Hello,

We sell pneumatic parts online to people who build jigs, feeders and small test machines. They keep asking for something to clamp, push or eject small work where there is hardly any room. We want a double-acting short-stroke air cylinder of 6 mm bore and 5 mm stroke, about 10,000 a year. The stroke may run to 5.5 mm but never fall below 5. It should cost no more than €15 to make.

With the rod in, it must fit 18 x 18 mm by 30 mm long and weigh at most 20 g. At 6 bar it must pull back with at least 10 N, counted as pressure times area. The air is filtered, without oil, at 2 to 8 bar, and we test at 12 bar. It should run 5 million strokes untouched.

Customers will push up to 1 kg in its own guide, throttled to 100 mm/s, or flick up to 40 g at 500 mm/s. Poor lining-up can put 5 N sideways on the rod's tip.

It has to fit what we already sell:
- Two M2.5 socket screws (ISO 4762), put in from the front, parallel to the rod and 10 mm apart. Their heads lie below the face. The rod runs 5 mm above their line, and the bracket's floor is 3 mm below it.
- Two M3 x 0.5 fittings with 3 mm studs and sealing washers, both on the side away from the floor.
- Two magnetic drop-in switches, one for each end of the stroke. Their slot has a 3.05 mm mouth, a 1.9 mm lip, 3.9 mm of width behind it, a bottom of 1.8 mm radius and a depth of 4.75 mm.

Parcels get thrown about, so a 1 m drop in a padded bag must do no harm. Leaking rod seals cause most of our returns, and our bench should be able to change that seal without opening the rest. Some buyers ban copper alloys and PTFE, so please use neither.

Regards,
Purchasing

The designer's answer:

**What the air and the stops ask for**

A 6 mm bore has 28.3 mm² of piston, so it pushes with 17.0 N at 6 bar and 22.6 N at 8 bar. A guided 1 kg lifted straight up takes 10 N of that. The pull sets the rod. A 4 mm rod leaves 15.7 mm², or 9.4 N at 6 bar, which is under the 10 N asked. A 3 mm rod leaves 21.2 mm² and 12.7 N, so I take 3 mm.

The two moving loads turn out to be the same blow: ½ x 0.04 kg x (0.5 m/s)² and ½ x 1 kg x (0.1 m/s)² are both 0.005 J. If a soft stop gives 0.3 mm while 8 bar still pushes, then ½F x 0.3 mm = 5 N mm + 22.6 N x 0.3 mm, and F is about 79 N on a level stroke. I use 85 N for every piece in that path; a stroke straight down gives more, and I work that out in the check below. The 0.3 mm is my estimate until the buffers are tested.

**Which end the piston goes in**

A blind bore loaded from the front needs no rear seal. But its front cover then takes the 85 N stop, a snap ring has to hold that, and changing the rod seal frees the piston. I load from the rear instead. The front opening is only 5.7 mm, and the cover there holds nothing but the rod seal: 9.6 mm² at 8 bar is 8 N. The bench can reach the ring, cover and seal, and the piston stays behind its bush.

The length adds up from the front face. The seal, bush and front buffer end at 8.8 mm. Then come 5.2 mm of travel, 6.9 mm of piston, 1.5 mm of rear buffer, a 2.6 mm cap and 0.5 mm of recess, which makes 25.5 mm.

**Two switches beside a 6 mm bore**

The sensing points are about 5 mm apart, so two switches longer than that can't share a slot. Slots in the side faces, level with the bore, come too close. Even at the full 18 mm of width, only 0.35 mm would be left beside the 7.8 mm recess for the cap. So I give the body a crowned top of 12 mm radius and lean a slot 30° to each side. At 16 mm wide that leaves 1.48 mm to the bore and 0.58 mm to the recess, which holds no pressure. The ports go between the slots on a 7 mm wide flat.

The body is 6063-T6, extruded with both slots in it. Milling them from bar means an undercut cutter down every piece, and the price rules that out at 10,000 a year. The body is about 4.4 cm³, so 12 g in aluminium; steel would be 35 g. The flat is milled, and the seats are bored from both ends. The bore is honed and hard anodised, since the piston seal runs on it without oil in the air.

The port threads are 3 mm deep in full thread, to suit the studs. The core holes go to 4.5 mm, which leaves a 0.35 mm floor over the cap's seat. At 12 bar that floor sees 0.75 x 1.2 MPa x 1.25² / 0.35², about 11 MPa. A 1 mm passage leads on from each core hole. The screws' counterbores are 2.9 mm deep and leave 0.5 mm of wall at the side and the base.

**Guiding a rod that people will push sideways**

Bronze and PTFE-lined bushes are banned, so the bush is acetal, turned, and pressed in from the rear. It is 3.7 mm long and has 0.04 mm of play on the rod. A 5 N side load on the extended tip acts 10.3 mm ahead of the bush. That puts about 11 N on the bush's front edge and bends the rod at 20 MPa.

By itself the rod could cock in the bush until the piston sat about 0.07 mm off centre. An acetal guide ring on the piston, turned to 5.93 mm and about 5.95 mm once pressed on, touches the bore at about 0.025 mm and takes the load first. The aluminium hub is 5.7 mm across and stays off the bore.

The bush also carries the air. A ring room in the body surrounds it under the front port, and a slot right across its rear end leads the air to the rod. Nobody has to line the bush up.

**A piston that can't leak through its middle**

A piston with a through hole would need another seal on the rod. Mine is a blind nut on an M2 stud. At 0.08 N m it clamps with about 0.08 / (0.2 x 0.002) = 200 N, more than the 85 N stop, and thread locker holds it. The clamp runs from rod shoulder to washer to hub, metal on metal. The ring magnet sits round the boss with 0.2 mm of glued end play, so neither clamp nor blow reaches it. Rod and washer are 304 stainless, which leaves the magnet's field to the switches.

**Stops and the rear closure**

Bare metal stops would hammer, and air cushions need length and usually an adjusting screw. Two moulded polyurethane rings do the job. The front one snaps into a groove behind the bush's flange. The rear one catches on a button on the cap. Notches in their faces let air reach the whole piston at the start of a stroke, which helps it start at 2 bar.

A second snap ring could hold the rear cap, and there is length for it, but it is one more piece and one more groove. I stake the body's rim over the cap instead. The lip is 0.3 mm thick and 20 mm long, broken at the slots. The stop and 8 bar together give 108 N, or 18 MPa of shear. The price is that the cap never comes out again.

**Seals, assembly and hoses**

Rod seal, piston seal, O-ring and magnet are bought. Every seal enters by a 20° cone that starts wider than the seal. The piston seal stands at about 6.25 mm on its hub and passes the rear port inside a 6.3 mm seat, so the hole's edge can't cut it.

1. Press in the bush from the rear, then snap in the front buffer.
2. Build the hub with its guide ring and magnet, screw it to the rod over the washer, and fit the piston seal.
3. Slide the greased piston in from the rear.
4. Push in the cap with its O-ring and buffer, and stake it.
5. From the front, fit the rod seal over a thimble, then the cover and the snap ring.

Step 5 in reverse is the seal change. Hoses run from the two fittings to the customer's valve and throttles. The switch leads leave along the slots.

**Check against the email**

- Stroke 5 to 5.5 mm: 5.2 mm nominal; to be tested on each cylinder.
- Size: met, 16 x 16 x 26.5 mm with the rod 1 mm proud, against 18 x 18 x 30 mm.
- Mass: met, about 14.5 g by estimate, against 20 g.
- Pull at 6 bar: met, 12.7 N against 10 N.
- Start at 2 bar: to be tested. The pull is 4.2 N, against an estimated 2 N or less of seal friction.
- 12 bar: to be tested; the thin port floor sees about 11 MPa, which the passage's hole may triple to 34 MPa, against a yield of about 170 MPa.
- 1 kg at 100 mm/s and 40 g at 500 mm/s: to be tested on the buffers. Moving straight down, the 1 kg adds about 20 N to the blow. That makes about 98 N: the stud's 200 N clamp still covers it, and with 8 bar the cap's lip sees 121 N / 6 mm², or 20 MPa.
- 5 N sideways: the rod's 20 MPa is a tenth of 304's yield of about 205 MPa; wear to be tested.
- 5 million strokes: to be tested.
- Screws, fittings and slots: met. The screw holes are 10 mm apart, 5 mm below the rod and 3 mm above the floor, and the 2.5 mm heads sink 0.4 mm. The M3 x 0.5 ports on top take the 3 mm studs, and the slots are drawn to the switch's five sizes. Switching at both ends is to be tested.
- 1 m drop: to be tested. Cover, ring and cap are sunk, but without air only seal friction keeps the rod in, and it can slide out to 6.2 mm. If the drop then bends it, the packing must hold it in.
- Rod seal change: to be tested. With the ring out, the cover is loose, and its 4.4 mm nose in the 5.7 mm opening leaves (5.7 - 4.4) / 2 = 0.65 mm all round for fine tweezers. The old seal has nothing to grip, so the bench must still try hooking it out without scoring the rod or its seat.
- No copper alloys or PTFE: met, grease included. The pieces are aluminium, steel, acetal, polyurethane, nitrile rubber and a zinc-plated magnet.
- €15: not costed. The extruded slots, the staked cap and the moulded buffers serve it, but quotes for the pieces and the assembly have to be added up before release.

The weak spot is the customer who forgets the throttle. At 8 bar the air can put 22.6 N x 5.2 mm = 0.118 J into a load, over twenty-three times what the buffers are meant for. So the listing must ask for a throttle on each exhaust and give both limits, 1 kg at 100 mm/s and 40 g at 500 mm/s. It must also say that the rod holds nothing once the air is off. The buyer has yet to agree to that wording, and until then this hazard stays open.

design.py (build123d, millimetres) builds the pieces and their assembly, and ends with product, the parts list, where each made piece names the folder of its shop programs. Its other words: bodies: what moves as one, the first standing still; joins: how the copies of a body hold; joints: a tree, each at 0 in the pose drawn; flexible: thin and springy; stops: copies that meet at the end of a range; order: each copy with the way it comes from, and how far; show: about six seconds of the product at work; stands: false if it is held, hung or bolted down; mounted: what a wall, door or bench holds; set: formed after fitting; yearly: how many are made in a year; spec: the ratings, loads, sizes and flows of such a product; drives: what moves each axis; tools: tool points with their payload.

FILE: design.py
"""Every piece is built round its own Z, the bore's axis, which points to the rear, or to the front for the guide ring and the rear buffer; its Y points to the rib."""
from math import cos, pi, radians, sin, sqrt, tan

from build123d import *


# Ratings
BORE = 6
STROKE = 5
TRAVEL = STROKE + 0.2  # buffer to buffer: the stroke is 5 +0.5/0, and must not fall short with thick buffers
WORKING_BAR, MOST_BAR = 6, 8
PAYLOAD, SPEED = 1, 500  # kg, mm/s
IMPACT = 0.005  # joules at either end: the full speed up to 40 g, and the full payload throttled to 100 mm/s
IMPACT_FORCE = 85  # newtons: that blow on top of 8 bar squeezes a buffer by 0.3
GREASE = "PTFE-free lithium soap grease for pneumatics, NLGI 2, 0.02 g, for life"

# Edges
EDGE = 0.1  # broken edges of the turned pieces
LEAD = 0.3  # length of the lead-ins
SEAL_LEAD = 20  # degrees a side of every cone that a seal passes

# Body: extruded profile
WIDTH = 16
HEIGHT = 16
LENGTH = 25.5
AXIS_HEIGHT = 8
CROWN_R = 12
PORT_FLAT = 7  # width of the flat that is milled on the crown
CROWN_Y = HEIGHT - AXIS_HEIGHT - sqrt(CROWN_R**2 - (PORT_FLAT / 2) ** 2)
CORNER_R = 0.3
LIP_R = 0.2

SLOT_LEAN = 30
SLOT_MOUTH = 3.05
SLOT_WIDTH = 3.9  # behind the shoulders
SLOT_R = 1.8
SLOT_DEPTH = 4.75
SLOT_SHOULDER, SLOT_SHOULDER_R = 1.9, 0.15  # under the crown
SLOT_FLARE = 8  # of each flank, from the round bottom to the shoulder
SLOT_SEAT = CROWN_R - SLOT_DEPTH + SLOT_R  # from the crown's centre to that of the round bottom

# Mounting holes for ISO 4762 M2.5
MOUNT_PITCH = 10
MOUNT_HEIGHT = 3
MOUNT_D = 2.9
COUNTERBORE_D, COUNTERBORE_DEPTH = 5, 2.9

# Ports for M3 x 0.5 fittings (ISO 261), which seal on the flat
PORT_D, PORT_PITCH = 3, 0.5
PORT_COUNTERSINK = 3.15  # just over the thread, so that the tap raises no burr on the flat
FRONT_PORT, REAR_PORT = 5.1, LENGTH - 3
PORT_FULL_THREAD = 3  # a fitting's stud of 3 enters 2.5 to 2.7 with its washer
TAP_LEAD, TAP_ROOM = 1.5, 1.5  # pitches: the chamfer of a form E bottoming tap, and the core under its tip
PORT_THREAD = PORT_FULL_THREAD + TAP_LEAD * PORT_PITCH
PORT_DEPTH = PORT_THREAD + TAP_ROOM * PORT_PITCH  # the floor over the cap's seat bears 12 bar at 11 MPa
PASSAGE_D = 1
PASSAGE_SHIFT = 0.7  # toward the middle, clear of the seals
PORTS = (FRONT_PORT, REAR_PORT)
PASSAGES = (FRONT_PORT + PASSAGE_SHIFT, REAR_PORT - PASSAGE_SHIFT)

# Seats in the body, from the front face
COVER_SEAT_D = 5.7
COVER_SEAT_END = 2
GLAND_D, GLAND_MOUTH_D = 4.6, 5  # H7, in one chucking with the bore; it takes the rod seal from the front and the bush from the rear
AIR_GROOVE_D, AIR_GROOVE_WIDTH = 5.6, 1.2  # ring room round the bush, under the front port
AIR_GROOVE_START = PASSAGES[0] - AIR_GROOVE_WIDTH / 2
BORE_FLOOR, BORE_END = 7.1, 20.7  # 6 H9, honed to Rmax 4 um
BUFFER_GROOVE_D, BUFFER_PLAY = 6.4, 0.1  # the hone runs out here, and the front buffer snaps in behind the bush's flange
CAP_SEAT_D, CAP_MOUTH_D = 6.3, 6.8  # the piston seal (6.25 on its hub) passes the rear port free; the O-ring stands at 6.65
HEAD_SEAT_D, HEAD_SEAT_START = 7.8, 24.5  # the cap's head stops on this shoulder, outside every lead-in
STAKE_D, STAKE_DEPTH, STAKE_LIP = 8.6, 0.2, 0.25  # ring punch, and the lip that it pushes over the head
STAKE_WALL = 1  # the punch is relieved so far round the sensor slots

# Circlip: eyeless snap ring, both ends cut on the slant
CLIP_SEATED_D = 4.9  # inside, as it sits in its groove
CLIP_GROOVE_D, CLIP_GROOVE_START, CLIP_GROOVE_WIDTH = 5.95, 0.7, 0.5  # the ring has 0.1 of end play, and holds only the rod seal's 8 N
CLIP_SPRING, CLIP_THICK = 0.05, 0.4  # drawn free: it presses on the groove's floor, yet passes the opening without a set
CLIP_INSIDE_D, CLIP_OUTSIDE_D = CLIP_SEATED_D + CLIP_SPRING, CLIP_GROOVE_D + CLIP_SPRING
CLIP_GAP, CLIP_SLANT = 41, 40
GAP_INWARD, GAP_OUTWARD = 0.3, 1  # how far each cut of the gap runs from the inner edge

# Rod, 3 f7, with flats for a 2.5 mm spanner
ROD_SIZE = 3
ROD_D = ROD_SIZE - 0.01
ROD_PROUD = 1
FLATS, FLATS_LENGTH = 2.5, 1.2
TIP_LEAD = 0.15  # a side: the rod's end is smaller than the seal's lip
FLATS_RAMP = 30  # the bevel of each flat's shoulder is a plane that the seal's lip rides up
STUD_D, STUD_PITCH, STUD_LENGTH = 2, 0.4, 3  # M2 (ISO 261), tightened to 0.08 N m with thread locker
RELIEF_D, RELIEF_WIDTH, STUD_CHAMFER = 1.5, 0.6, 0.25
PILOT_D, PILOT_PLAY, PILOT_LENGTH = 2.1, 0.02, 0.7  # centres the hub

# Front cover: it closes the open gland in front of the rod seal
NOSE_D, NOSE_BORE = 4.4, 3.2
NOSE_SUNK, COVER_SHOULDER = 0.2, 1.2  # behind the front face
NOSE_LENGTH = COVER_SHOULDER - NOSE_SUNK
COVER_PLAY = 0.05
COVER_D, COLLAR_END = COVER_SEAT_D - COVER_PLAY, COVER_SEAT_END - NOSE_SUNK
TAIL_D, TAIL_LENGTH = GLAND_D - COVER_PLAY, 0.5  # backs the seal's heel past the gland's lead-in
COVER_LENGTH = COLLAR_END + TAIL_LENGTH
ROD_SEAL_START, ROD_SEAL_ROOM = NOSE_SUNK + COVER_LENGTH, 1.6

# Rod bush, on the greased side of the seal
BUSH_PRESS, GUIDE_D = 0.03, 3.06  # pressed in, its bore closes to 3.03
BUSH_FLANGE_D, BUSH_FLANGE = 5.9, 0.7  # lies on the bore's floor and backs the front buffer
BUSH_SLOT_WIDTH, BUSH_SLOT_DEPTH = 1, 2.2  # leads the air from the ring room along the rod, however the bush is turned
BUSH_START = ROD_SEAL_START + ROD_SEAL_ROOM
BUSH_D, BUSH_SHANK = GLAND_D + BUSH_PRESS, BORE_FLOOR - BUSH_START
BUSH_LENGTH = BUSH_SHANK + BUSH_FLANGE

# Buffers
FRONT_BUFFER_D, FRONT_BUFFER_BORE, FRONT_BUFFER_THICK = BUFFER_GROOVE_D, 4, 1  # the air passes between it and the rod
REAR_BUFFER_D, REAR_BUFFER_BORE, REAR_BUFFER_THICK = 5.3, 2.8, 1.5  # the air passes round it
BUFFER_LIP_D, BUFFER_LIP = 2, 0.6  # the rear one's inner lip, which catches behind the cap's button
NOTCHES, NOTCH_WIDTH, NOTCH_DEPTH = 4, 0.8, 0.2
FRONT_BUFFER_START = BORE_FLOOR + BUSH_FLANGE
BUFFER_GROOVE_END = FRONT_BUFFER_START + FRONT_BUFFER_THICK + BUFFER_PLAY

# Piston: the hub is a blind nut on the rod, so no air passes inside it; its boss clamps the retainer to the rod's shoulder, metal on metal
RETAINER_D, RETAINER_BORE, RETAINER_THICK = 5.6, 2.25, 0.8  # its bore clears the shoulder's root
MAGNET_D, MAGNET_BORE, MAGNET_THICK = 5.5, 3.5, 2
MAGNET_PLAY, MAGNET_END_PLAY = 0.15, 0.2  # for the magnet's +-0.1, filled with adhesive; it carries no clamp and no blow
GUIDE_RING_D, GUIDE_RING_WIDTH, GUIDE_RING_PRESS = BORE - 0.07, 1.2, 0.03  # it bears before the rod can cock in the bush
BOSS_D, BOSS_LENGTH = MAGNET_BORE - MAGNET_PLAY, MAGNET_END_PLAY + MAGNET_THICK + GUIDE_RING_WIDTH
HUB_D, HUB_LAND = BORE - 0.3, 0.65  # clear of the bore, so only the ring guides
HUB_GROOVE_D, HUB_GROOVE_WIDTH = 4, 1.4
HUB_GROOVE_START = BOSS_LENGTH + HUB_LAND
HUB_LENGTH = HUB_GROOVE_START + HUB_GROOVE_WIDTH + HUB_LAND
PILOT_DEPTH = PILOT_LENGTH + RELIEF_WIDTH / 2
HUB_THREAD = PILOT_LENGTH + RELIEF_WIDTH + STUD_LENGTH + TAP_LEAD * STUD_PITCH
HUB_CORE = HUB_THREAD + TAP_ROOM * STUD_PITCH
PISTON_FRONT = FRONT_BUFFER_START + FRONT_BUFFER_THICK + TRAVEL
HUB_START = PISTON_FRONT + RETAINER_THICK
PISTON_REAR = HUB_START + HUB_LENGTH
ROD_SHOULDER = ROD_PROUD + PISTON_FRONT
SPIGOT_D, SPIGOT_END = PILOT_D - PILOT_PLAY, ROD_SHOULDER + RETAINER_THICK + PILOT_LENGTH
STUD_START = SPIGOT_END + RELIEF_WIDTH
ROD_LENGTH = STUD_START + STUD_LENGTH

# Rear cap, from the face that carries the buffer
CAP_FACE = PISTON_REAR + REAR_BUFFER_THICK
CAP_SUNK, CAP_PLAY = 0.5, 0.05  # a push fit, with its head held between the shoulder and the staked lip
CAP_D, HEAD_D = CAP_SEAT_D - CAP_PLAY, HEAD_SEAT_D - CAP_PLAY
HEAD_START, CAP_LENGTH = HEAD_SEAT_START - CAP_FACE, LENGTH - CAP_SUNK - CAP_FACE
CAP_GROOVE_D, CAP_GROOVE_START, CAP_GROOVE_WIDTH = 5.05, 0.4, 1.05
BUTTON_D, BUTTON_NECK, BUTTON_LENGTH = 2.6, BUFFER_LIP + 0.05, 1  # it ends 0.5 under the buffer's face

# Bought seals, drawn free
REAR_ORING = (5, 0.8)
ROD_SEAL_LENGTH, ROD_SEAL_GRIP = 1.5, 0.08
ROD_SEAL_HEEL, ROD_SEAL_LIP, ROD_SEAL_HOLLOW = 0.7, 1.25, 0.45
PISTON_SEAL_WIDTH, PISTON_SEAL_GRIP = 1.2, 0.07  # squeezed by 12%
PISTON_SEAL_BEAD_R, PISTON_SEAL_WAIST_R = 0.45, 0.2

ON_FACE = (Align.CENTER, Align.CENTER, Align.MIN)


def round_section(d, start, end, mode=Mode.ADD):
    """A diameter between two places on the axis."""
    with Locations((0, 0, start)):
        Cylinder(d / 2, end - start, align=ON_FACE, mode=mode)


def ring(*corners, mode=Mode.ADD):
    """Revolves a half section, given as (diameter, z)."""
    revolve(Face(Wire.make_polygon([(d / 2, 0, z) for d, z in corners])), Axis.Z, mode=mode)


def groove(outside_d, bottom_d, start, width):
    ring((bottom_d, start), (outside_d + 1, start), (outside_d + 1, start + width), (bottom_d, start + width), mode=Mode.SUBTRACT)


def lead_in(d, z, run, rise=EDGE):
    """Tapers the end of the diameter d at z over the length run, which counts along Z."""
    ring((d - 2 * rise, z), (d + 1, z), (d + 1, z + run), (d, z + run), mode=Mode.SUBTRACT)


def mouth(d, z, run, rise=EDGE):
    """Flares the mouth of the bore d at z over the length run, which counts along Z."""
    ring((0, z), (d + 2 * rise, z), (d, z + run), (0, z + run), mode=Mode.SUBTRACT)


def seal_run(d, mouth_d):
    """Length of the cone that leads a seal from one diameter to the other."""
    return (mouth_d - d) / 2 / tan(radians(SEAL_LEAD))


def rims(piece, *places):
    """The circular edges at the given (diameter, z)."""
    circles = piece.edges().filter_by(GeomType.CIRCLE)
    return [e for e in circles if any(abs(2 * e.radius - d) < 1e-4 and (e.arc_center - Vector(0, 0, z)).length < 1e-4 for d, z in places)]


def body_profile():
    """The section as it leaves the extrusion die, with its whole crown."""
    shoulder = CROWN_R - SLOT_SHOULDER
    with BuildSketch() as slot:
        with BuildLine():
            flank = Polyline((0, CROWN_R + 1), (SLOT_MOUTH / 2, CROWN_R + 1), (SLOT_MOUTH / 2, shoulder), (SLOT_WIDTH / 2, shoulder))
            bottom = CenterArc((0, SLOT_SEAT), SLOT_R, -90, 90 - SLOT_FLARE)
            Line(flank @ 1, bottom @ 1)
            mirror(about=Plane.YZ)
        make_face()
        fillet(slot.vertices().filter_by_position(Axis.Y, shoulder - EDGE, shoulder + EDGE), SLOT_SHOULDER_R)
    with BuildSketch() as profile:
        with Locations((0, -AXIS_HEIGHT)):
            Rectangle(WIDTH, 2 * HEIGHT, align=(Align.CENTER, Align.MIN))
        with Locations((0, CROWN_Y)):
            Circle(CROWN_R, mode=Mode.INTERSECT)
        with Locations(*[Location((0, CROWN_Y), lean) for lean in (-SLOT_LEAN, SLOT_LEAN)]):
            add(slot.sketch, mode=Mode.SUBTRACT)
        fillet([v for v in profile.vertices() if abs((Vector(v) - Vector(0, CROWN_Y)).length - CROWN_R) < 1e-4 and v.X], LIP_R)
        fillet(profile.vertices().group_by(Axis.Y)[0], CORNER_R)
    return profile.sketch


def stake_arcs(inside_d, outside_d):
    """A ring at the depth of the staking punch, broken at the two sensor slots."""
    with BuildSketch(Plane.XY.offset(LENGTH - STAKE_DEPTH)) as arcs:
        Circle(outside_d / 2)
        Circle(inside_d / 2, mode=Mode.SUBTRACT)
        with Locations(*[(side * SLOT_SEAT * sin(radians(SLOT_LEAN)), CROWN_Y + SLOT_SEAT * cos(radians(SLOT_LEAN))) for side in (-1, 1)]):
            Circle(SLOT_R + STAKE_WALL, mode=Mode.SUBTRACT)
    return arcs.sketch


def make_body(staked=True):
    top = HEIGHT - AXIS_HEIGHT
    profile = body_profile()
    with BuildPart() as body:
        extrude(profile, LENGTH, dir=(0, 0, 1))
        split(bisect_by=Plane.XZ.offset(-top), keep=Keep.TOP)
        # Gland, cover seat, circlip groove and ring room
        round_section(GLAND_D, 0, LENGTH, Mode.SUBTRACT)
        round_section(COVER_SEAT_D, 0, COVER_SEAT_END, Mode.SUBTRACT)
        round_section(CLIP_GROOVE_D, CLIP_GROOVE_START, CLIP_GROOVE_START + CLIP_GROOVE_WIDTH, Mode.SUBTRACT)
        round_section(AIR_GROOVE_D, AIR_GROOVE_START, AIR_GROOVE_START + AIR_GROOVE_WIDTH, Mode.SUBTRACT)
        # Bore, buffer groove, cap seat and the shoulder for the cap's head
        round_section(BORE, BORE_FLOOR, LENGTH, Mode.SUBTRACT)
        round_section(BUFFER_GROOVE_D, BORE_FLOOR, BUFFER_GROOVE_END, Mode.SUBTRACT)
        round_section(CAP_SEAT_D, BORE_END + seal_run(BORE, CAP_SEAT_D), LENGTH, Mode.SUBTRACT)
        round_section(HEAD_SEAT_D, HEAD_SEAT_START, LENGTH, Mode.SUBTRACT)
        # Lead-ins for the rod seal, the piston seal and the O-ring; each starts outside its seal
        for d, mouth_d, z, way in ((GLAND_D, GLAND_MOUTH_D, COVER_SEAT_END, 1), (BORE, CAP_SEAT_D, BORE_END + seal_run(BORE, CAP_SEAT_D), -1),
                                   (CAP_SEAT_D, CAP_MOUTH_D, HEAD_SEAT_START, -1)):
            mouth(d, z, way * seal_run(d, mouth_d), (mouth_d - d) / 2)
        # Lead-ins for the cover and the bush
        mouth(COVER_SEAT_D, 0, LEAD, EDGE / 2)
        mouth(GLAND_D, BORE_FLOOR, -LEAD)
        if staked:
            # The punch's dent, and the lip that it raises
            extrude(stake_arcs(HEAD_SEAT_D, STAKE_D), STAKE_DEPTH, mode=Mode.SUBTRACT)
            extrude(stake_arcs(HEAD_SEAT_D - 2 * STAKE_LIP, HEAD_SEAT_D), STAKE_DEPTH - CAP_SUNK)
        else:
            mouth(HEAD_SEAT_D, LENGTH, -LEAD, EDGE / 2)
        # Mounting holes
        with Locations(Plane((0, MOUNT_HEIGHT - AXIS_HEIGHT, 0), x_dir=(1, 0, 0), z_dir=(0, 0, -1))):
            with GridLocations(MOUNT_PITCH, 0, 2, 1):
                CounterBoreHole(MOUNT_D / 2, COUNTERBORE_D / 2, COUNTERBORE_DEPTH)
        # Ports: thread, core hole with a flat floor, passage into the bore
        for port, passage in zip(PORTS, PASSAGES):
            with Locations(Plane((0, top, port), z_dir=(0, 1, 0))):
                CounterSinkHole(PORT_D / 2, PORT_COUNTERSINK / 2, PORT_THREAD, 90)
                Hole((PORT_D - PORT_PITCH) / 2, PORT_DEPTH)
            with Locations(Plane((0, top, passage), z_dir=(0, 1, 0))):
                Hole(PASSAGE_D / 2, top)
    return body.part


def make_front_cover():
    with BuildPart() as cover:
        round_section(NOSE_D, 0, NOSE_LENGTH)
        round_section(COVER_D, NOSE_LENGTH, COLLAR_END)
        round_section(TAIL_D, COLLAR_END, COVER_LENGTH)
        round_section(NOSE_BORE, 0, COVER_LENGTH, Mode.SUBTRACT)
        lead_in(COVER_D, COLLAR_END, -LEAD)
        chamfer(rims(cover, (NOSE_D, 0)), EDGE)
    return cover.part


def make_rod_bush():
    with BuildPart() as bush:
        round_section(BUSH_D, 0, BUSH_SHANK)
        round_section(BUSH_FLANGE_D, BUSH_SHANK, BUSH_LENGTH)
        round_section(GUIDE_D, 0, BUSH_LENGTH, Mode.SUBTRACT)
        lead_in(BUSH_D, 0, LEAD)
        mouth(GUIDE_D, BUSH_LENGTH, -LEAD)
        with BuildSketch(Plane.XY.offset(BUSH_LENGTH)):
            Rectangle(BUSH_SLOT_WIDTH, 2 * BUSH_FLANGE_D)
        extrude(amount=-BUSH_SLOT_DEPTH, mode=Mode.SUBTRACT)
    return bush.part


def clip_gap():
    """Corners of the circlip's gap: each cut runs through the inner edge at CLIP_SLANT to the radius."""
    corners = []
    for side, runs in ((-1, (-GAP_INWARD, GAP_OUTWARD)), (1, (GAP_OUTWARD, -GAP_INWARD))):
        at = radians(side * CLIP_GAP / 2)
        way = at + radians(CLIP_SLANT)
        corners += [(CLIP_INSIDE_D / 2 * sin(at) + run * sin(way), CLIP_INSIDE_D / 2 * cos(at) + run * cos(way)) for run in runs]
    corners.insert(2, (corners[2][0], corners[1][1]))
    return corners[::-1]


def make_circlip():
    with BuildPart() as clip:
        with BuildSketch():
            Circle(CLIP_OUTSIDE_D / 2)
            Circle(CLIP_INSIDE_D / 2, mode=Mode.SUBTRACT)
            Polygon(*clip_gap(), align=None, mode=Mode.SUBTRACT)
        extrude(amount=CLIP_THICK)
    return clip.part


def make_rod():
    ramp = (ROD_SIZE - FLATS) / 2 / tan(radians(FLATS_RAMP))
    with BuildPart() as rod:
        round_section(ROD_D, 0, ROD_SHOULDER)
        round_section(SPIGOT_D, ROD_SHOULDER, SPIGOT_END)
        round_section(RELIEF_D, SPIGOT_END, STUD_START)
        round_section(STUD_D, STUD_START, ROD_LENGTH)
        lead_in(ROD_D, 0, seal_run(0, 2 * TIP_LEAD), TIP_LEAD)
        lead_in(SPIGOT_D, SPIGOT_END, -LEAD / 2, EDGE / 2)
        chamfer(rims(rod, (STUD_D, ROD_LENGTH)), STUD_CHAMFER)
        # Spanner flats, with a broken edge in front and a ramp behind
        with BuildSketch(Plane.YZ):
            Polygon((FLATS / 2 - EDGE, 0), (ROD_SIZE / 2, 0), (ROD_SIZE / 2, FLATS_LENGTH + ramp), (FLATS / 2, FLATS_LENGTH), (FLATS / 2, EDGE), align=None)
            mirror(about=Plane.YZ)
        extrude(amount=ROD_SIZE, both=True, mode=Mode.SUBTRACT)
    return rod.part


def make_piston_hub():
    with BuildPart() as hub:
        round_section(BOSS_D, 0, BOSS_LENGTH)
        round_section(HUB_D, BOSS_LENGTH, HUB_LENGTH)
        groove(HUB_D, HUB_GROOVE_D, HUB_GROOVE_START, HUB_GROOVE_WIDTH)
        lead_in(BOSS_D, 0, LEAD)
        lead_in(HUB_D, HUB_LENGTH, -LEAD)
        chamfer(rims(hub, (HUB_D, BOSS_LENGTH)), EDGE)
        # Pilot, thread and blind core
        round_section(PILOT_D, 0, PILOT_DEPTH, Mode.SUBTRACT)
        round_section(STUD_D, 0, HUB_THREAD, Mode.SUBTRACT)
        round_section(STUD_D - STUD_PITCH, 0, HUB_CORE, Mode.SUBTRACT)
        mouth(PILOT_D, 0, LEAD / 2, EDGE / 2)
    return hub.part


def make_guide_ring():
    """Its chamfered bore goes on first, and clears the root of the boss."""
    bore = BOSS_D - GUIDE_RING_PRESS
    with BuildPart() as guide:
        round_section(GUIDE_RING_D, 0, GUIDE_RING_WIDTH)
        round_section(bore, 0, GUIDE_RING_WIDTH, Mode.SUBTRACT)
        chamfer(rims(guide, (GUIDE_RING_D, 0), (GUIDE_RING_D, GUIDE_RING_WIDTH), (bore, 0)), EDGE)
    return guide.part


def make_magnet():
    with BuildPart() as magnet:
        round_section(MAGNET_D, 0, MAGNET_THICK)
        round_section(MAGNET_BORE, 0, MAGNET_THICK, Mode.SUBTRACT)
        chamfer(magnet.edges().filter_by(GeomType.CIRCLE), EDGE)
    return magnet.part


def make_magnet_retainer():
    with BuildPart() as retainer:
        with BuildSketch():
            Circle(RETAINER_D / 2)
            Circle(RETAINER_BORE / 2, mode=Mode.SUBTRACT)
        extrude(amount=RETAINER_THICK)
    return retainer.part


def buffer_ring(outside_d, bore, thick, lip_d=None):
    """The notched face, toward the piston, is the top; the notches let air reach the whole piston at its stop."""
    with BuildPart() as buffer:
        round_section(outside_d, 0, thick)
        round_section(bore, BUFFER_LIP if lip_d else 0, thick, Mode.SUBTRACT)
        if lip_d:
            round_section(lip_d, 0, BUFFER_LIP, Mode.SUBTRACT)
        chamfer(rims(buffer, (outside_d, 0), (lip_d or bore, 0)), EDGE)
        with BuildSketch(Plane.XY.offset(thick)):
            with PolarLocations((outside_d + bore) / 4, NOTCHES, start_angle=180 / NOTCHES):
                Rectangle(outside_d - bore, NOTCH_WIDTH)
        extrude(amount=-NOTCH_DEPTH, mode=Mode.SUBTRACT)
    return buffer.part


def make_front_buffer():
    return buffer_ring(FRONT_BUFFER_D, FRONT_BUFFER_BORE, FRONT_BUFFER_THICK)


def make_rear_buffer():
    return buffer_ring(REAR_BUFFER_D, REAR_BUFFER_BORE, REAR_BUFFER_THICK, BUFFER_LIP_D)


def make_rear_cap():
    with BuildPart() as cap:
        round_section(CAP_D, 0, HEAD_START)
        round_section(HEAD_D, HEAD_START, CAP_LENGTH)
        groove(CAP_D, CAP_GROOVE_D, CAP_GROOVE_START, CAP_GROOVE_WIDTH)
        lead_in(CAP_D, 0, LEAD)
        chamfer(rims(cap, (HEAD_D, HEAD_START)), EDGE)
        # Button for the rear buffer: a cone to go on, and a square catch behind it
        round_section(BUFFER_LIP_D, -BUTTON_NECK, 0)
        ring((0, -BUTTON_LENGTH), (BUFFER_LIP_D + EDGE, -BUTTON_LENGTH), (BUTTON_D, -BUTTON_NECK - EDGE), (BUTTON_D, -BUTTON_NECK), (0, -BUTTON_NECK))
    return cap.part


def make_rod_seal():
    """U-ring: wiping edge in front, two lips toward the pressure."""
    inside, outside = ROD_SIZE - 2 * ROD_SEAL_GRIP, GLAND_D + 2 * ROD_SEAL_GRIP
    middle, heel, lip, end = (inside + outside) / 2, ROD_SEAL_HEEL, ROD_SEAL_LIP, ROD_SEAL_LENGTH
    with BuildPart() as seal:
        ring((ROD_SIZE - EDGE, 0), (GLAND_D, 0), (GLAND_D, heel), (outside, lip), (GLAND_D, end), (ROD_SIZE, end), (inside, lip), (ROD_SIZE, heel))
        ring((middle + ROD_SEAL_HOLLOW, end), (middle - ROD_SEAL_HOLLOW, end), (middle - EDGE, heel), (middle + EDGE, heel), mode=Mode.SUBTRACT)
    return seal.part


def make_piston_seal():
    """Compact double-acting seal: a round sealing bead, a sprung waist and a foot."""
    inside, outside = HUB_GROOVE_D / 2 - PISTON_SEAL_GRIP, BORE / 2 + PISTON_SEAL_GRIP
    with BuildPart() as seal:
        with BuildSketch(Plane.XZ) as section:
            with Locations(((inside + outside) / 2, 0)):
                Rectangle(outside - inside, PISTON_SEAL_WIDTH)
            fillet(section.vertices().group_by(Axis.X)[-1], PISTON_SEAL_BEAD_R)
            fillet(section.vertices().group_by(Axis.X)[0], PISTON_SEAL_WAIST_R)
            with Locations(*[((inside + outside) / 2 - EDGE, side * PISTON_SEAL_WIDTH / 2) for side in (-1, 1)]):
                Circle(PISTON_SEAL_WAIST_R, mode=Mode.SUBTRACT)
        revolve(axis=Axis.Z)
    return seal.part


def make_o_ring(bore, cord):
    with BuildPart() as o_ring:
        Torus((bore + cord) / 2, cord / 2)
    return o_ring.part


def on_axis(y, way=1):
    """A place on the bore's axis, y behind the front face; way -1 turns the piece end for end."""
    return Location(Plane((0, y, AXIS_HEIGHT), x_dir=(-way, 0, 0), z_dir=(0, way, 0)))


if __name__ == "__main__":
    assembly = Compound(children=[
        on_axis(0) * make_body(),  # Body-1
        on_axis(NOSE_SUNK) * make_front_cover(),  # Front cover-1
        on_axis(COVER_SHOULDER - CLIP_THICK) * make_circlip(),  # Circlip-1
        on_axis(ROD_SEAL_START) * make_rod_seal(),  # Rod seal-1
        on_axis(BUSH_START) * make_rod_bush(),  # Rod bush-1
        on_axis(FRONT_BUFFER_START) * make_front_buffer(),  # Front buffer-1
        on_axis(-ROD_PROUD) * make_rod(),  # Rod-1
        on_axis(PISTON_FRONT) * make_magnet_retainer(),  # Magnet retainer-1
        on_axis(HUB_START) * make_piston_hub(),  # Piston hub-1
        on_axis(HUB_START + MAGNET_END_PLAY) * make_magnet(),  # Magnet-1
        on_axis(HUB_START + BOSS_LENGTH, -1) * make_guide_ring(),  # Guide ring-1
        on_axis(HUB_START + HUB_GROOVE_START + HUB_GROOVE_WIDTH / 2) * make_piston_seal(),  # Piston seal-1
        on_axis(CAP_FACE, -1) * make_rear_buffer(),  # Rear buffer-1
        on_axis(CAP_FACE) * make_rear_cap(),  # Rear cap-1
        on_axis(CAP_FACE + CAP_GROOVE_START + CAP_GROOVE_WIDTH / 2) * make_o_ring(*REAR_ORING),  # Rear O-ring-1
    ])

FRONT, REAR = [0, -1, 0], [0, 1, 0]
PISTON_AREA = pi * BORE**2 / 4
PUSH, MOST_PUSH = (round(PISTON_AREA * bar / 10, 1) for bar in (WORKING_BAR, MOST_BAR))  # newtons
ROD_END = [0, -ROD_PROUD, AXIS_HEIGHT]

product = {
    "name": "Short-stroke pneumatic cylinder, bore 6, stroke 5",
    "yearly": 10000,
    "pieces": {
        # The body is clear anodised outside and hard anodised in the running bore
        "Body": {"folder": "body", "material": "aluminium 6063-T6", "finish": "anodised aluminium", "set": True},
        "Front cover": {"folder": "front_cover", "material": "aluminium 6061-T6", "finish": "anodised aluminium"},
        "Circlip": {"folder": "circlip", "material": "spring steel", "finish": "blackened steel", "flexible": True},
        "Rod": {"folder": "rod", "material": "stainless steel 304", "finish": "stainless steel",
                "threads": [{"male": True, "d": STUD_D, "pitch": STUD_PITCH, "from": [0, 0, ROD_LENGTH], "to": [0, 0, STUD_START]}]},
        "Rod bush": {"folder": "rod_bush", "material": "acetal (POM)", "finish": "white plastic"},
        "Piston hub": {"folder": "piston_hub", "material": "aluminium 6061-T6", "finish": "aluminium",
                       "threads": [{"male": False, "d": STUD_D, "pitch": STUD_PITCH, "from": [0, 0, PILOT_DEPTH], "to": [0, 0, HUB_THREAD]}]},
        "Guide ring": {"folder": "guide_ring", "material": "acetal (POM)", "finish": "white plastic"},
        "Magnet retainer": {"folder": "magnet_retainer", "material": "stainless steel 304", "finish": "stainless steel"},
        "Front buffer": {"folder": "front_buffer", "material": "TPU", "finish": "#d9b45a plastic"},
        "Rear buffer": {"folder": "rear_buffer", "material": "TPU", "finish": "#d9b45a plastic"},
        "Rear cap": {"folder": "rear_cap", "material": "aluminium 6061-T6", "finish": "anodised aluminium"},
        "Magnet": {"bought": "ring magnet NdFeB N35H 5.5 x 3.5 x 2, magnetised axially, zinc plated", "material": "neodymium", "finish": "zinc steel", "grams": 0.21},
        "Rod seal": {"bought": "pneumatic rod seal and wiper, U-ring 3 x 4.6 x 1.5, polyurethane", "material": "TPU", "finish": "black rubber", "grams": 0.02},
        "Piston seal": {"bought": "pneumatic piston seal, double-acting, 6 x 4 x 1.2, NBR 75", "material": "rubber NBR", "finish": "black rubber", "grams": 0.02},
        "Rear O-ring": {"bought": "ORING {}x{}".format(*REAR_ORING), "material": "rubber NBR", "finish": "black rubber"},
    },
    "bodies": {
        "housing": ["Body-1"],
        "piston": ["Rod-1", "Piston hub-1", "Piston seal-1", "Guide ring-1", "Magnet-1", "Magnet retainer-1"],
    },
    "joins": [
        ["Piston hub-1", "Rod-1", "glue"],  # anaerobic thread locker on the stud and its pilot
        ["Guide ring-1", "Piston hub-1", "press"],
        ["Magnet-1", "Piston hub-1", "glue"],
        ["Rod bush-1", "Body-1", "press"],
        ["Circlip-1", "Body-1", "snap"],
        ["Front buffer-1", "Body-1", "snap"],
        ["Rear buffer-1", "Rear cap-1", "snap"],
        ["Body-1", "Rear cap-1", "stake"],
    ],
    # The rod has no key: air slides it, and it may be spun by hand against the friction of its seals
    "joints": [{"name": "stroke", "type": "turn-slide", "on": "housing", "moves": "piston", "at": [0, 0, AXIS_HEIGHT], "axis": FRONT,
                "range": {"slide": [0, TRAVEL]}}],
    "stops": [
        {"joint": "stroke.slide", "at": 0, "between": ["Piston hub-1", "Rear buffer-1"]},
        {"joint": "stroke.slide", "at": TRAVEL, "between": ["Magnet retainer-1", "Front buffer-1"]},
    ],
    # Supply: filtered air, 2 to 8 bar, from a 5/2 valve and two exhaust throttles outside; rear port out, front port back. There are no electrics.
    # The cylinder is greased for life and needs no oil in its air.
    # Only pressure holds the rod. The forces are the theoretical ones outward: the return gives three quarters, and the greased seals take under 2 N
    "drives": [{"joint": "stroke.slide", "by": ["Body-1", "Piston hub-1"], "rated": PUSH, "peak": MOST_PUSH, "speed": SPEED, "brake": False}],
    # The payload is 10 N of work pushed along the axis in a guide of its own, and throttled to keep within IMPACT; the plain rod doesn't carry it
    "tools": [{"on": "Rod-1", "at": ROD_END, "payload_kg": PAYLOAD}],
    "stands": False,
    "mounted": ["Body-1"],  # bolted through its two holes with the user's M2.5 screws
    # Piston seal and O-ring are stretched over cones, and circlip and front buffer go in through tapered sleeves
    "order": [
        {"put": ["Body-1"]},
        {"put": ["Rod bush-1"], "from": REAR, "travel": 24},
        {"put": ["Front buffer-1"], "from": REAR, "travel": 22},
        {"group": "hub", "steps": [
            {"put": ["Piston hub-1"]},
            {"put": ["Guide ring-1"], "from": FRONT, "travel": 5},
            {"put": ["Magnet-1"], "from": FRONT, "travel": 4},
        ]},
        {"group": "piston", "steps": [
            {"put": ["Rod-1"]},
            {"put": ["Magnet retainer-1"], "from": REAR, "travel": 7},
            {"put": ["@hub"], "from": REAR, "travel": 7},  # screwed on: a collet holds its lands, and a spanner the rod's flats
            {"put": ["Piston seal-1"], "from": REAR, "travel": 4, "grease": GREASE},
        ]},
        {"put": ["@piston"], "from": REAR, "travel": 30, "grease": GREASE},  # bore, bush, guide ring and rod are greased first
        {"group": "cap", "steps": [
            {"put": ["Rear cap-1"]},
            {"put": ["Rear O-ring-1"], "from": FRONT, "travel": 5, "grease": GREASE},
            {"put": ["Rear buffer-1"], "from": FRONT, "travel": 4},
        ]},
        {"put": ["@cap"], "from": REAR, "travel": 10},  # pushed to its shoulder and staked
        {"put": ["Rod seal-1"], "from": FRONT, "travel": 7, "grease": GREASE},  # unfolded, its hollow filled, over a thimble on the rod's flats
        {"put": ["Front cover-1"], "from": FRONT, "travel": 5},
        {"put": ["Circlip-1"], "from": FRONT, "travel": 5},
    ],
    "show": [
        {"move": {"stroke.slide": TRAVEL}, "seconds": 1},
        {"move": {"stroke.slide": TRAVEL}, "seconds": 1},
        {"move": {"stroke.slide": 0}, "seconds": 1},
        *[{"move": {"stroke.slide": end}, "seconds": 0.7} for end in (TRAVEL, 0, TRAVEL, 0)],
    ],
    "spec": {
        "size": [WIDTH, LENGTH + ROD_PROUD, HEIGHT],
        "grams": 14.5,
        "mates": [["Body-1", "M3"], ["Body-1", f"holes {MOUNT_PITCH}"]],
        "flows": [
            {"of": "air", "bar": MOST_BAR, "in": [0, FRONT_PORT, HEIGHT - 1], "out": [0, PISTON_FRONT - 1, AXIS_HEIGHT + (BORE + ROD_SIZE) / 4], "bore": 0.4},
            {"of": "air", "bar": MOST_BAR, "in": [0, REAR_PORT, HEIGHT - 1], "out": [0, PISTON_REAR + NOTCH_DEPTH, AXIS_HEIGHT],
             "open": {"stroke.slide": TRAVEL}, "bore": 0.8},
        ],
        "impact_joules": IMPACT,
        "loads": [{"in": "Body-1", "bar": MOST_BAR}, {"on": "Rod-1", "newtons": IMPACT_FORCE, "way": REAR, "at": ROD_END},
                  {"on": "Rear cap-1", "newtons": IMPACT_FORCE + MOST_PUSH, "way": REAR}],
    },
}
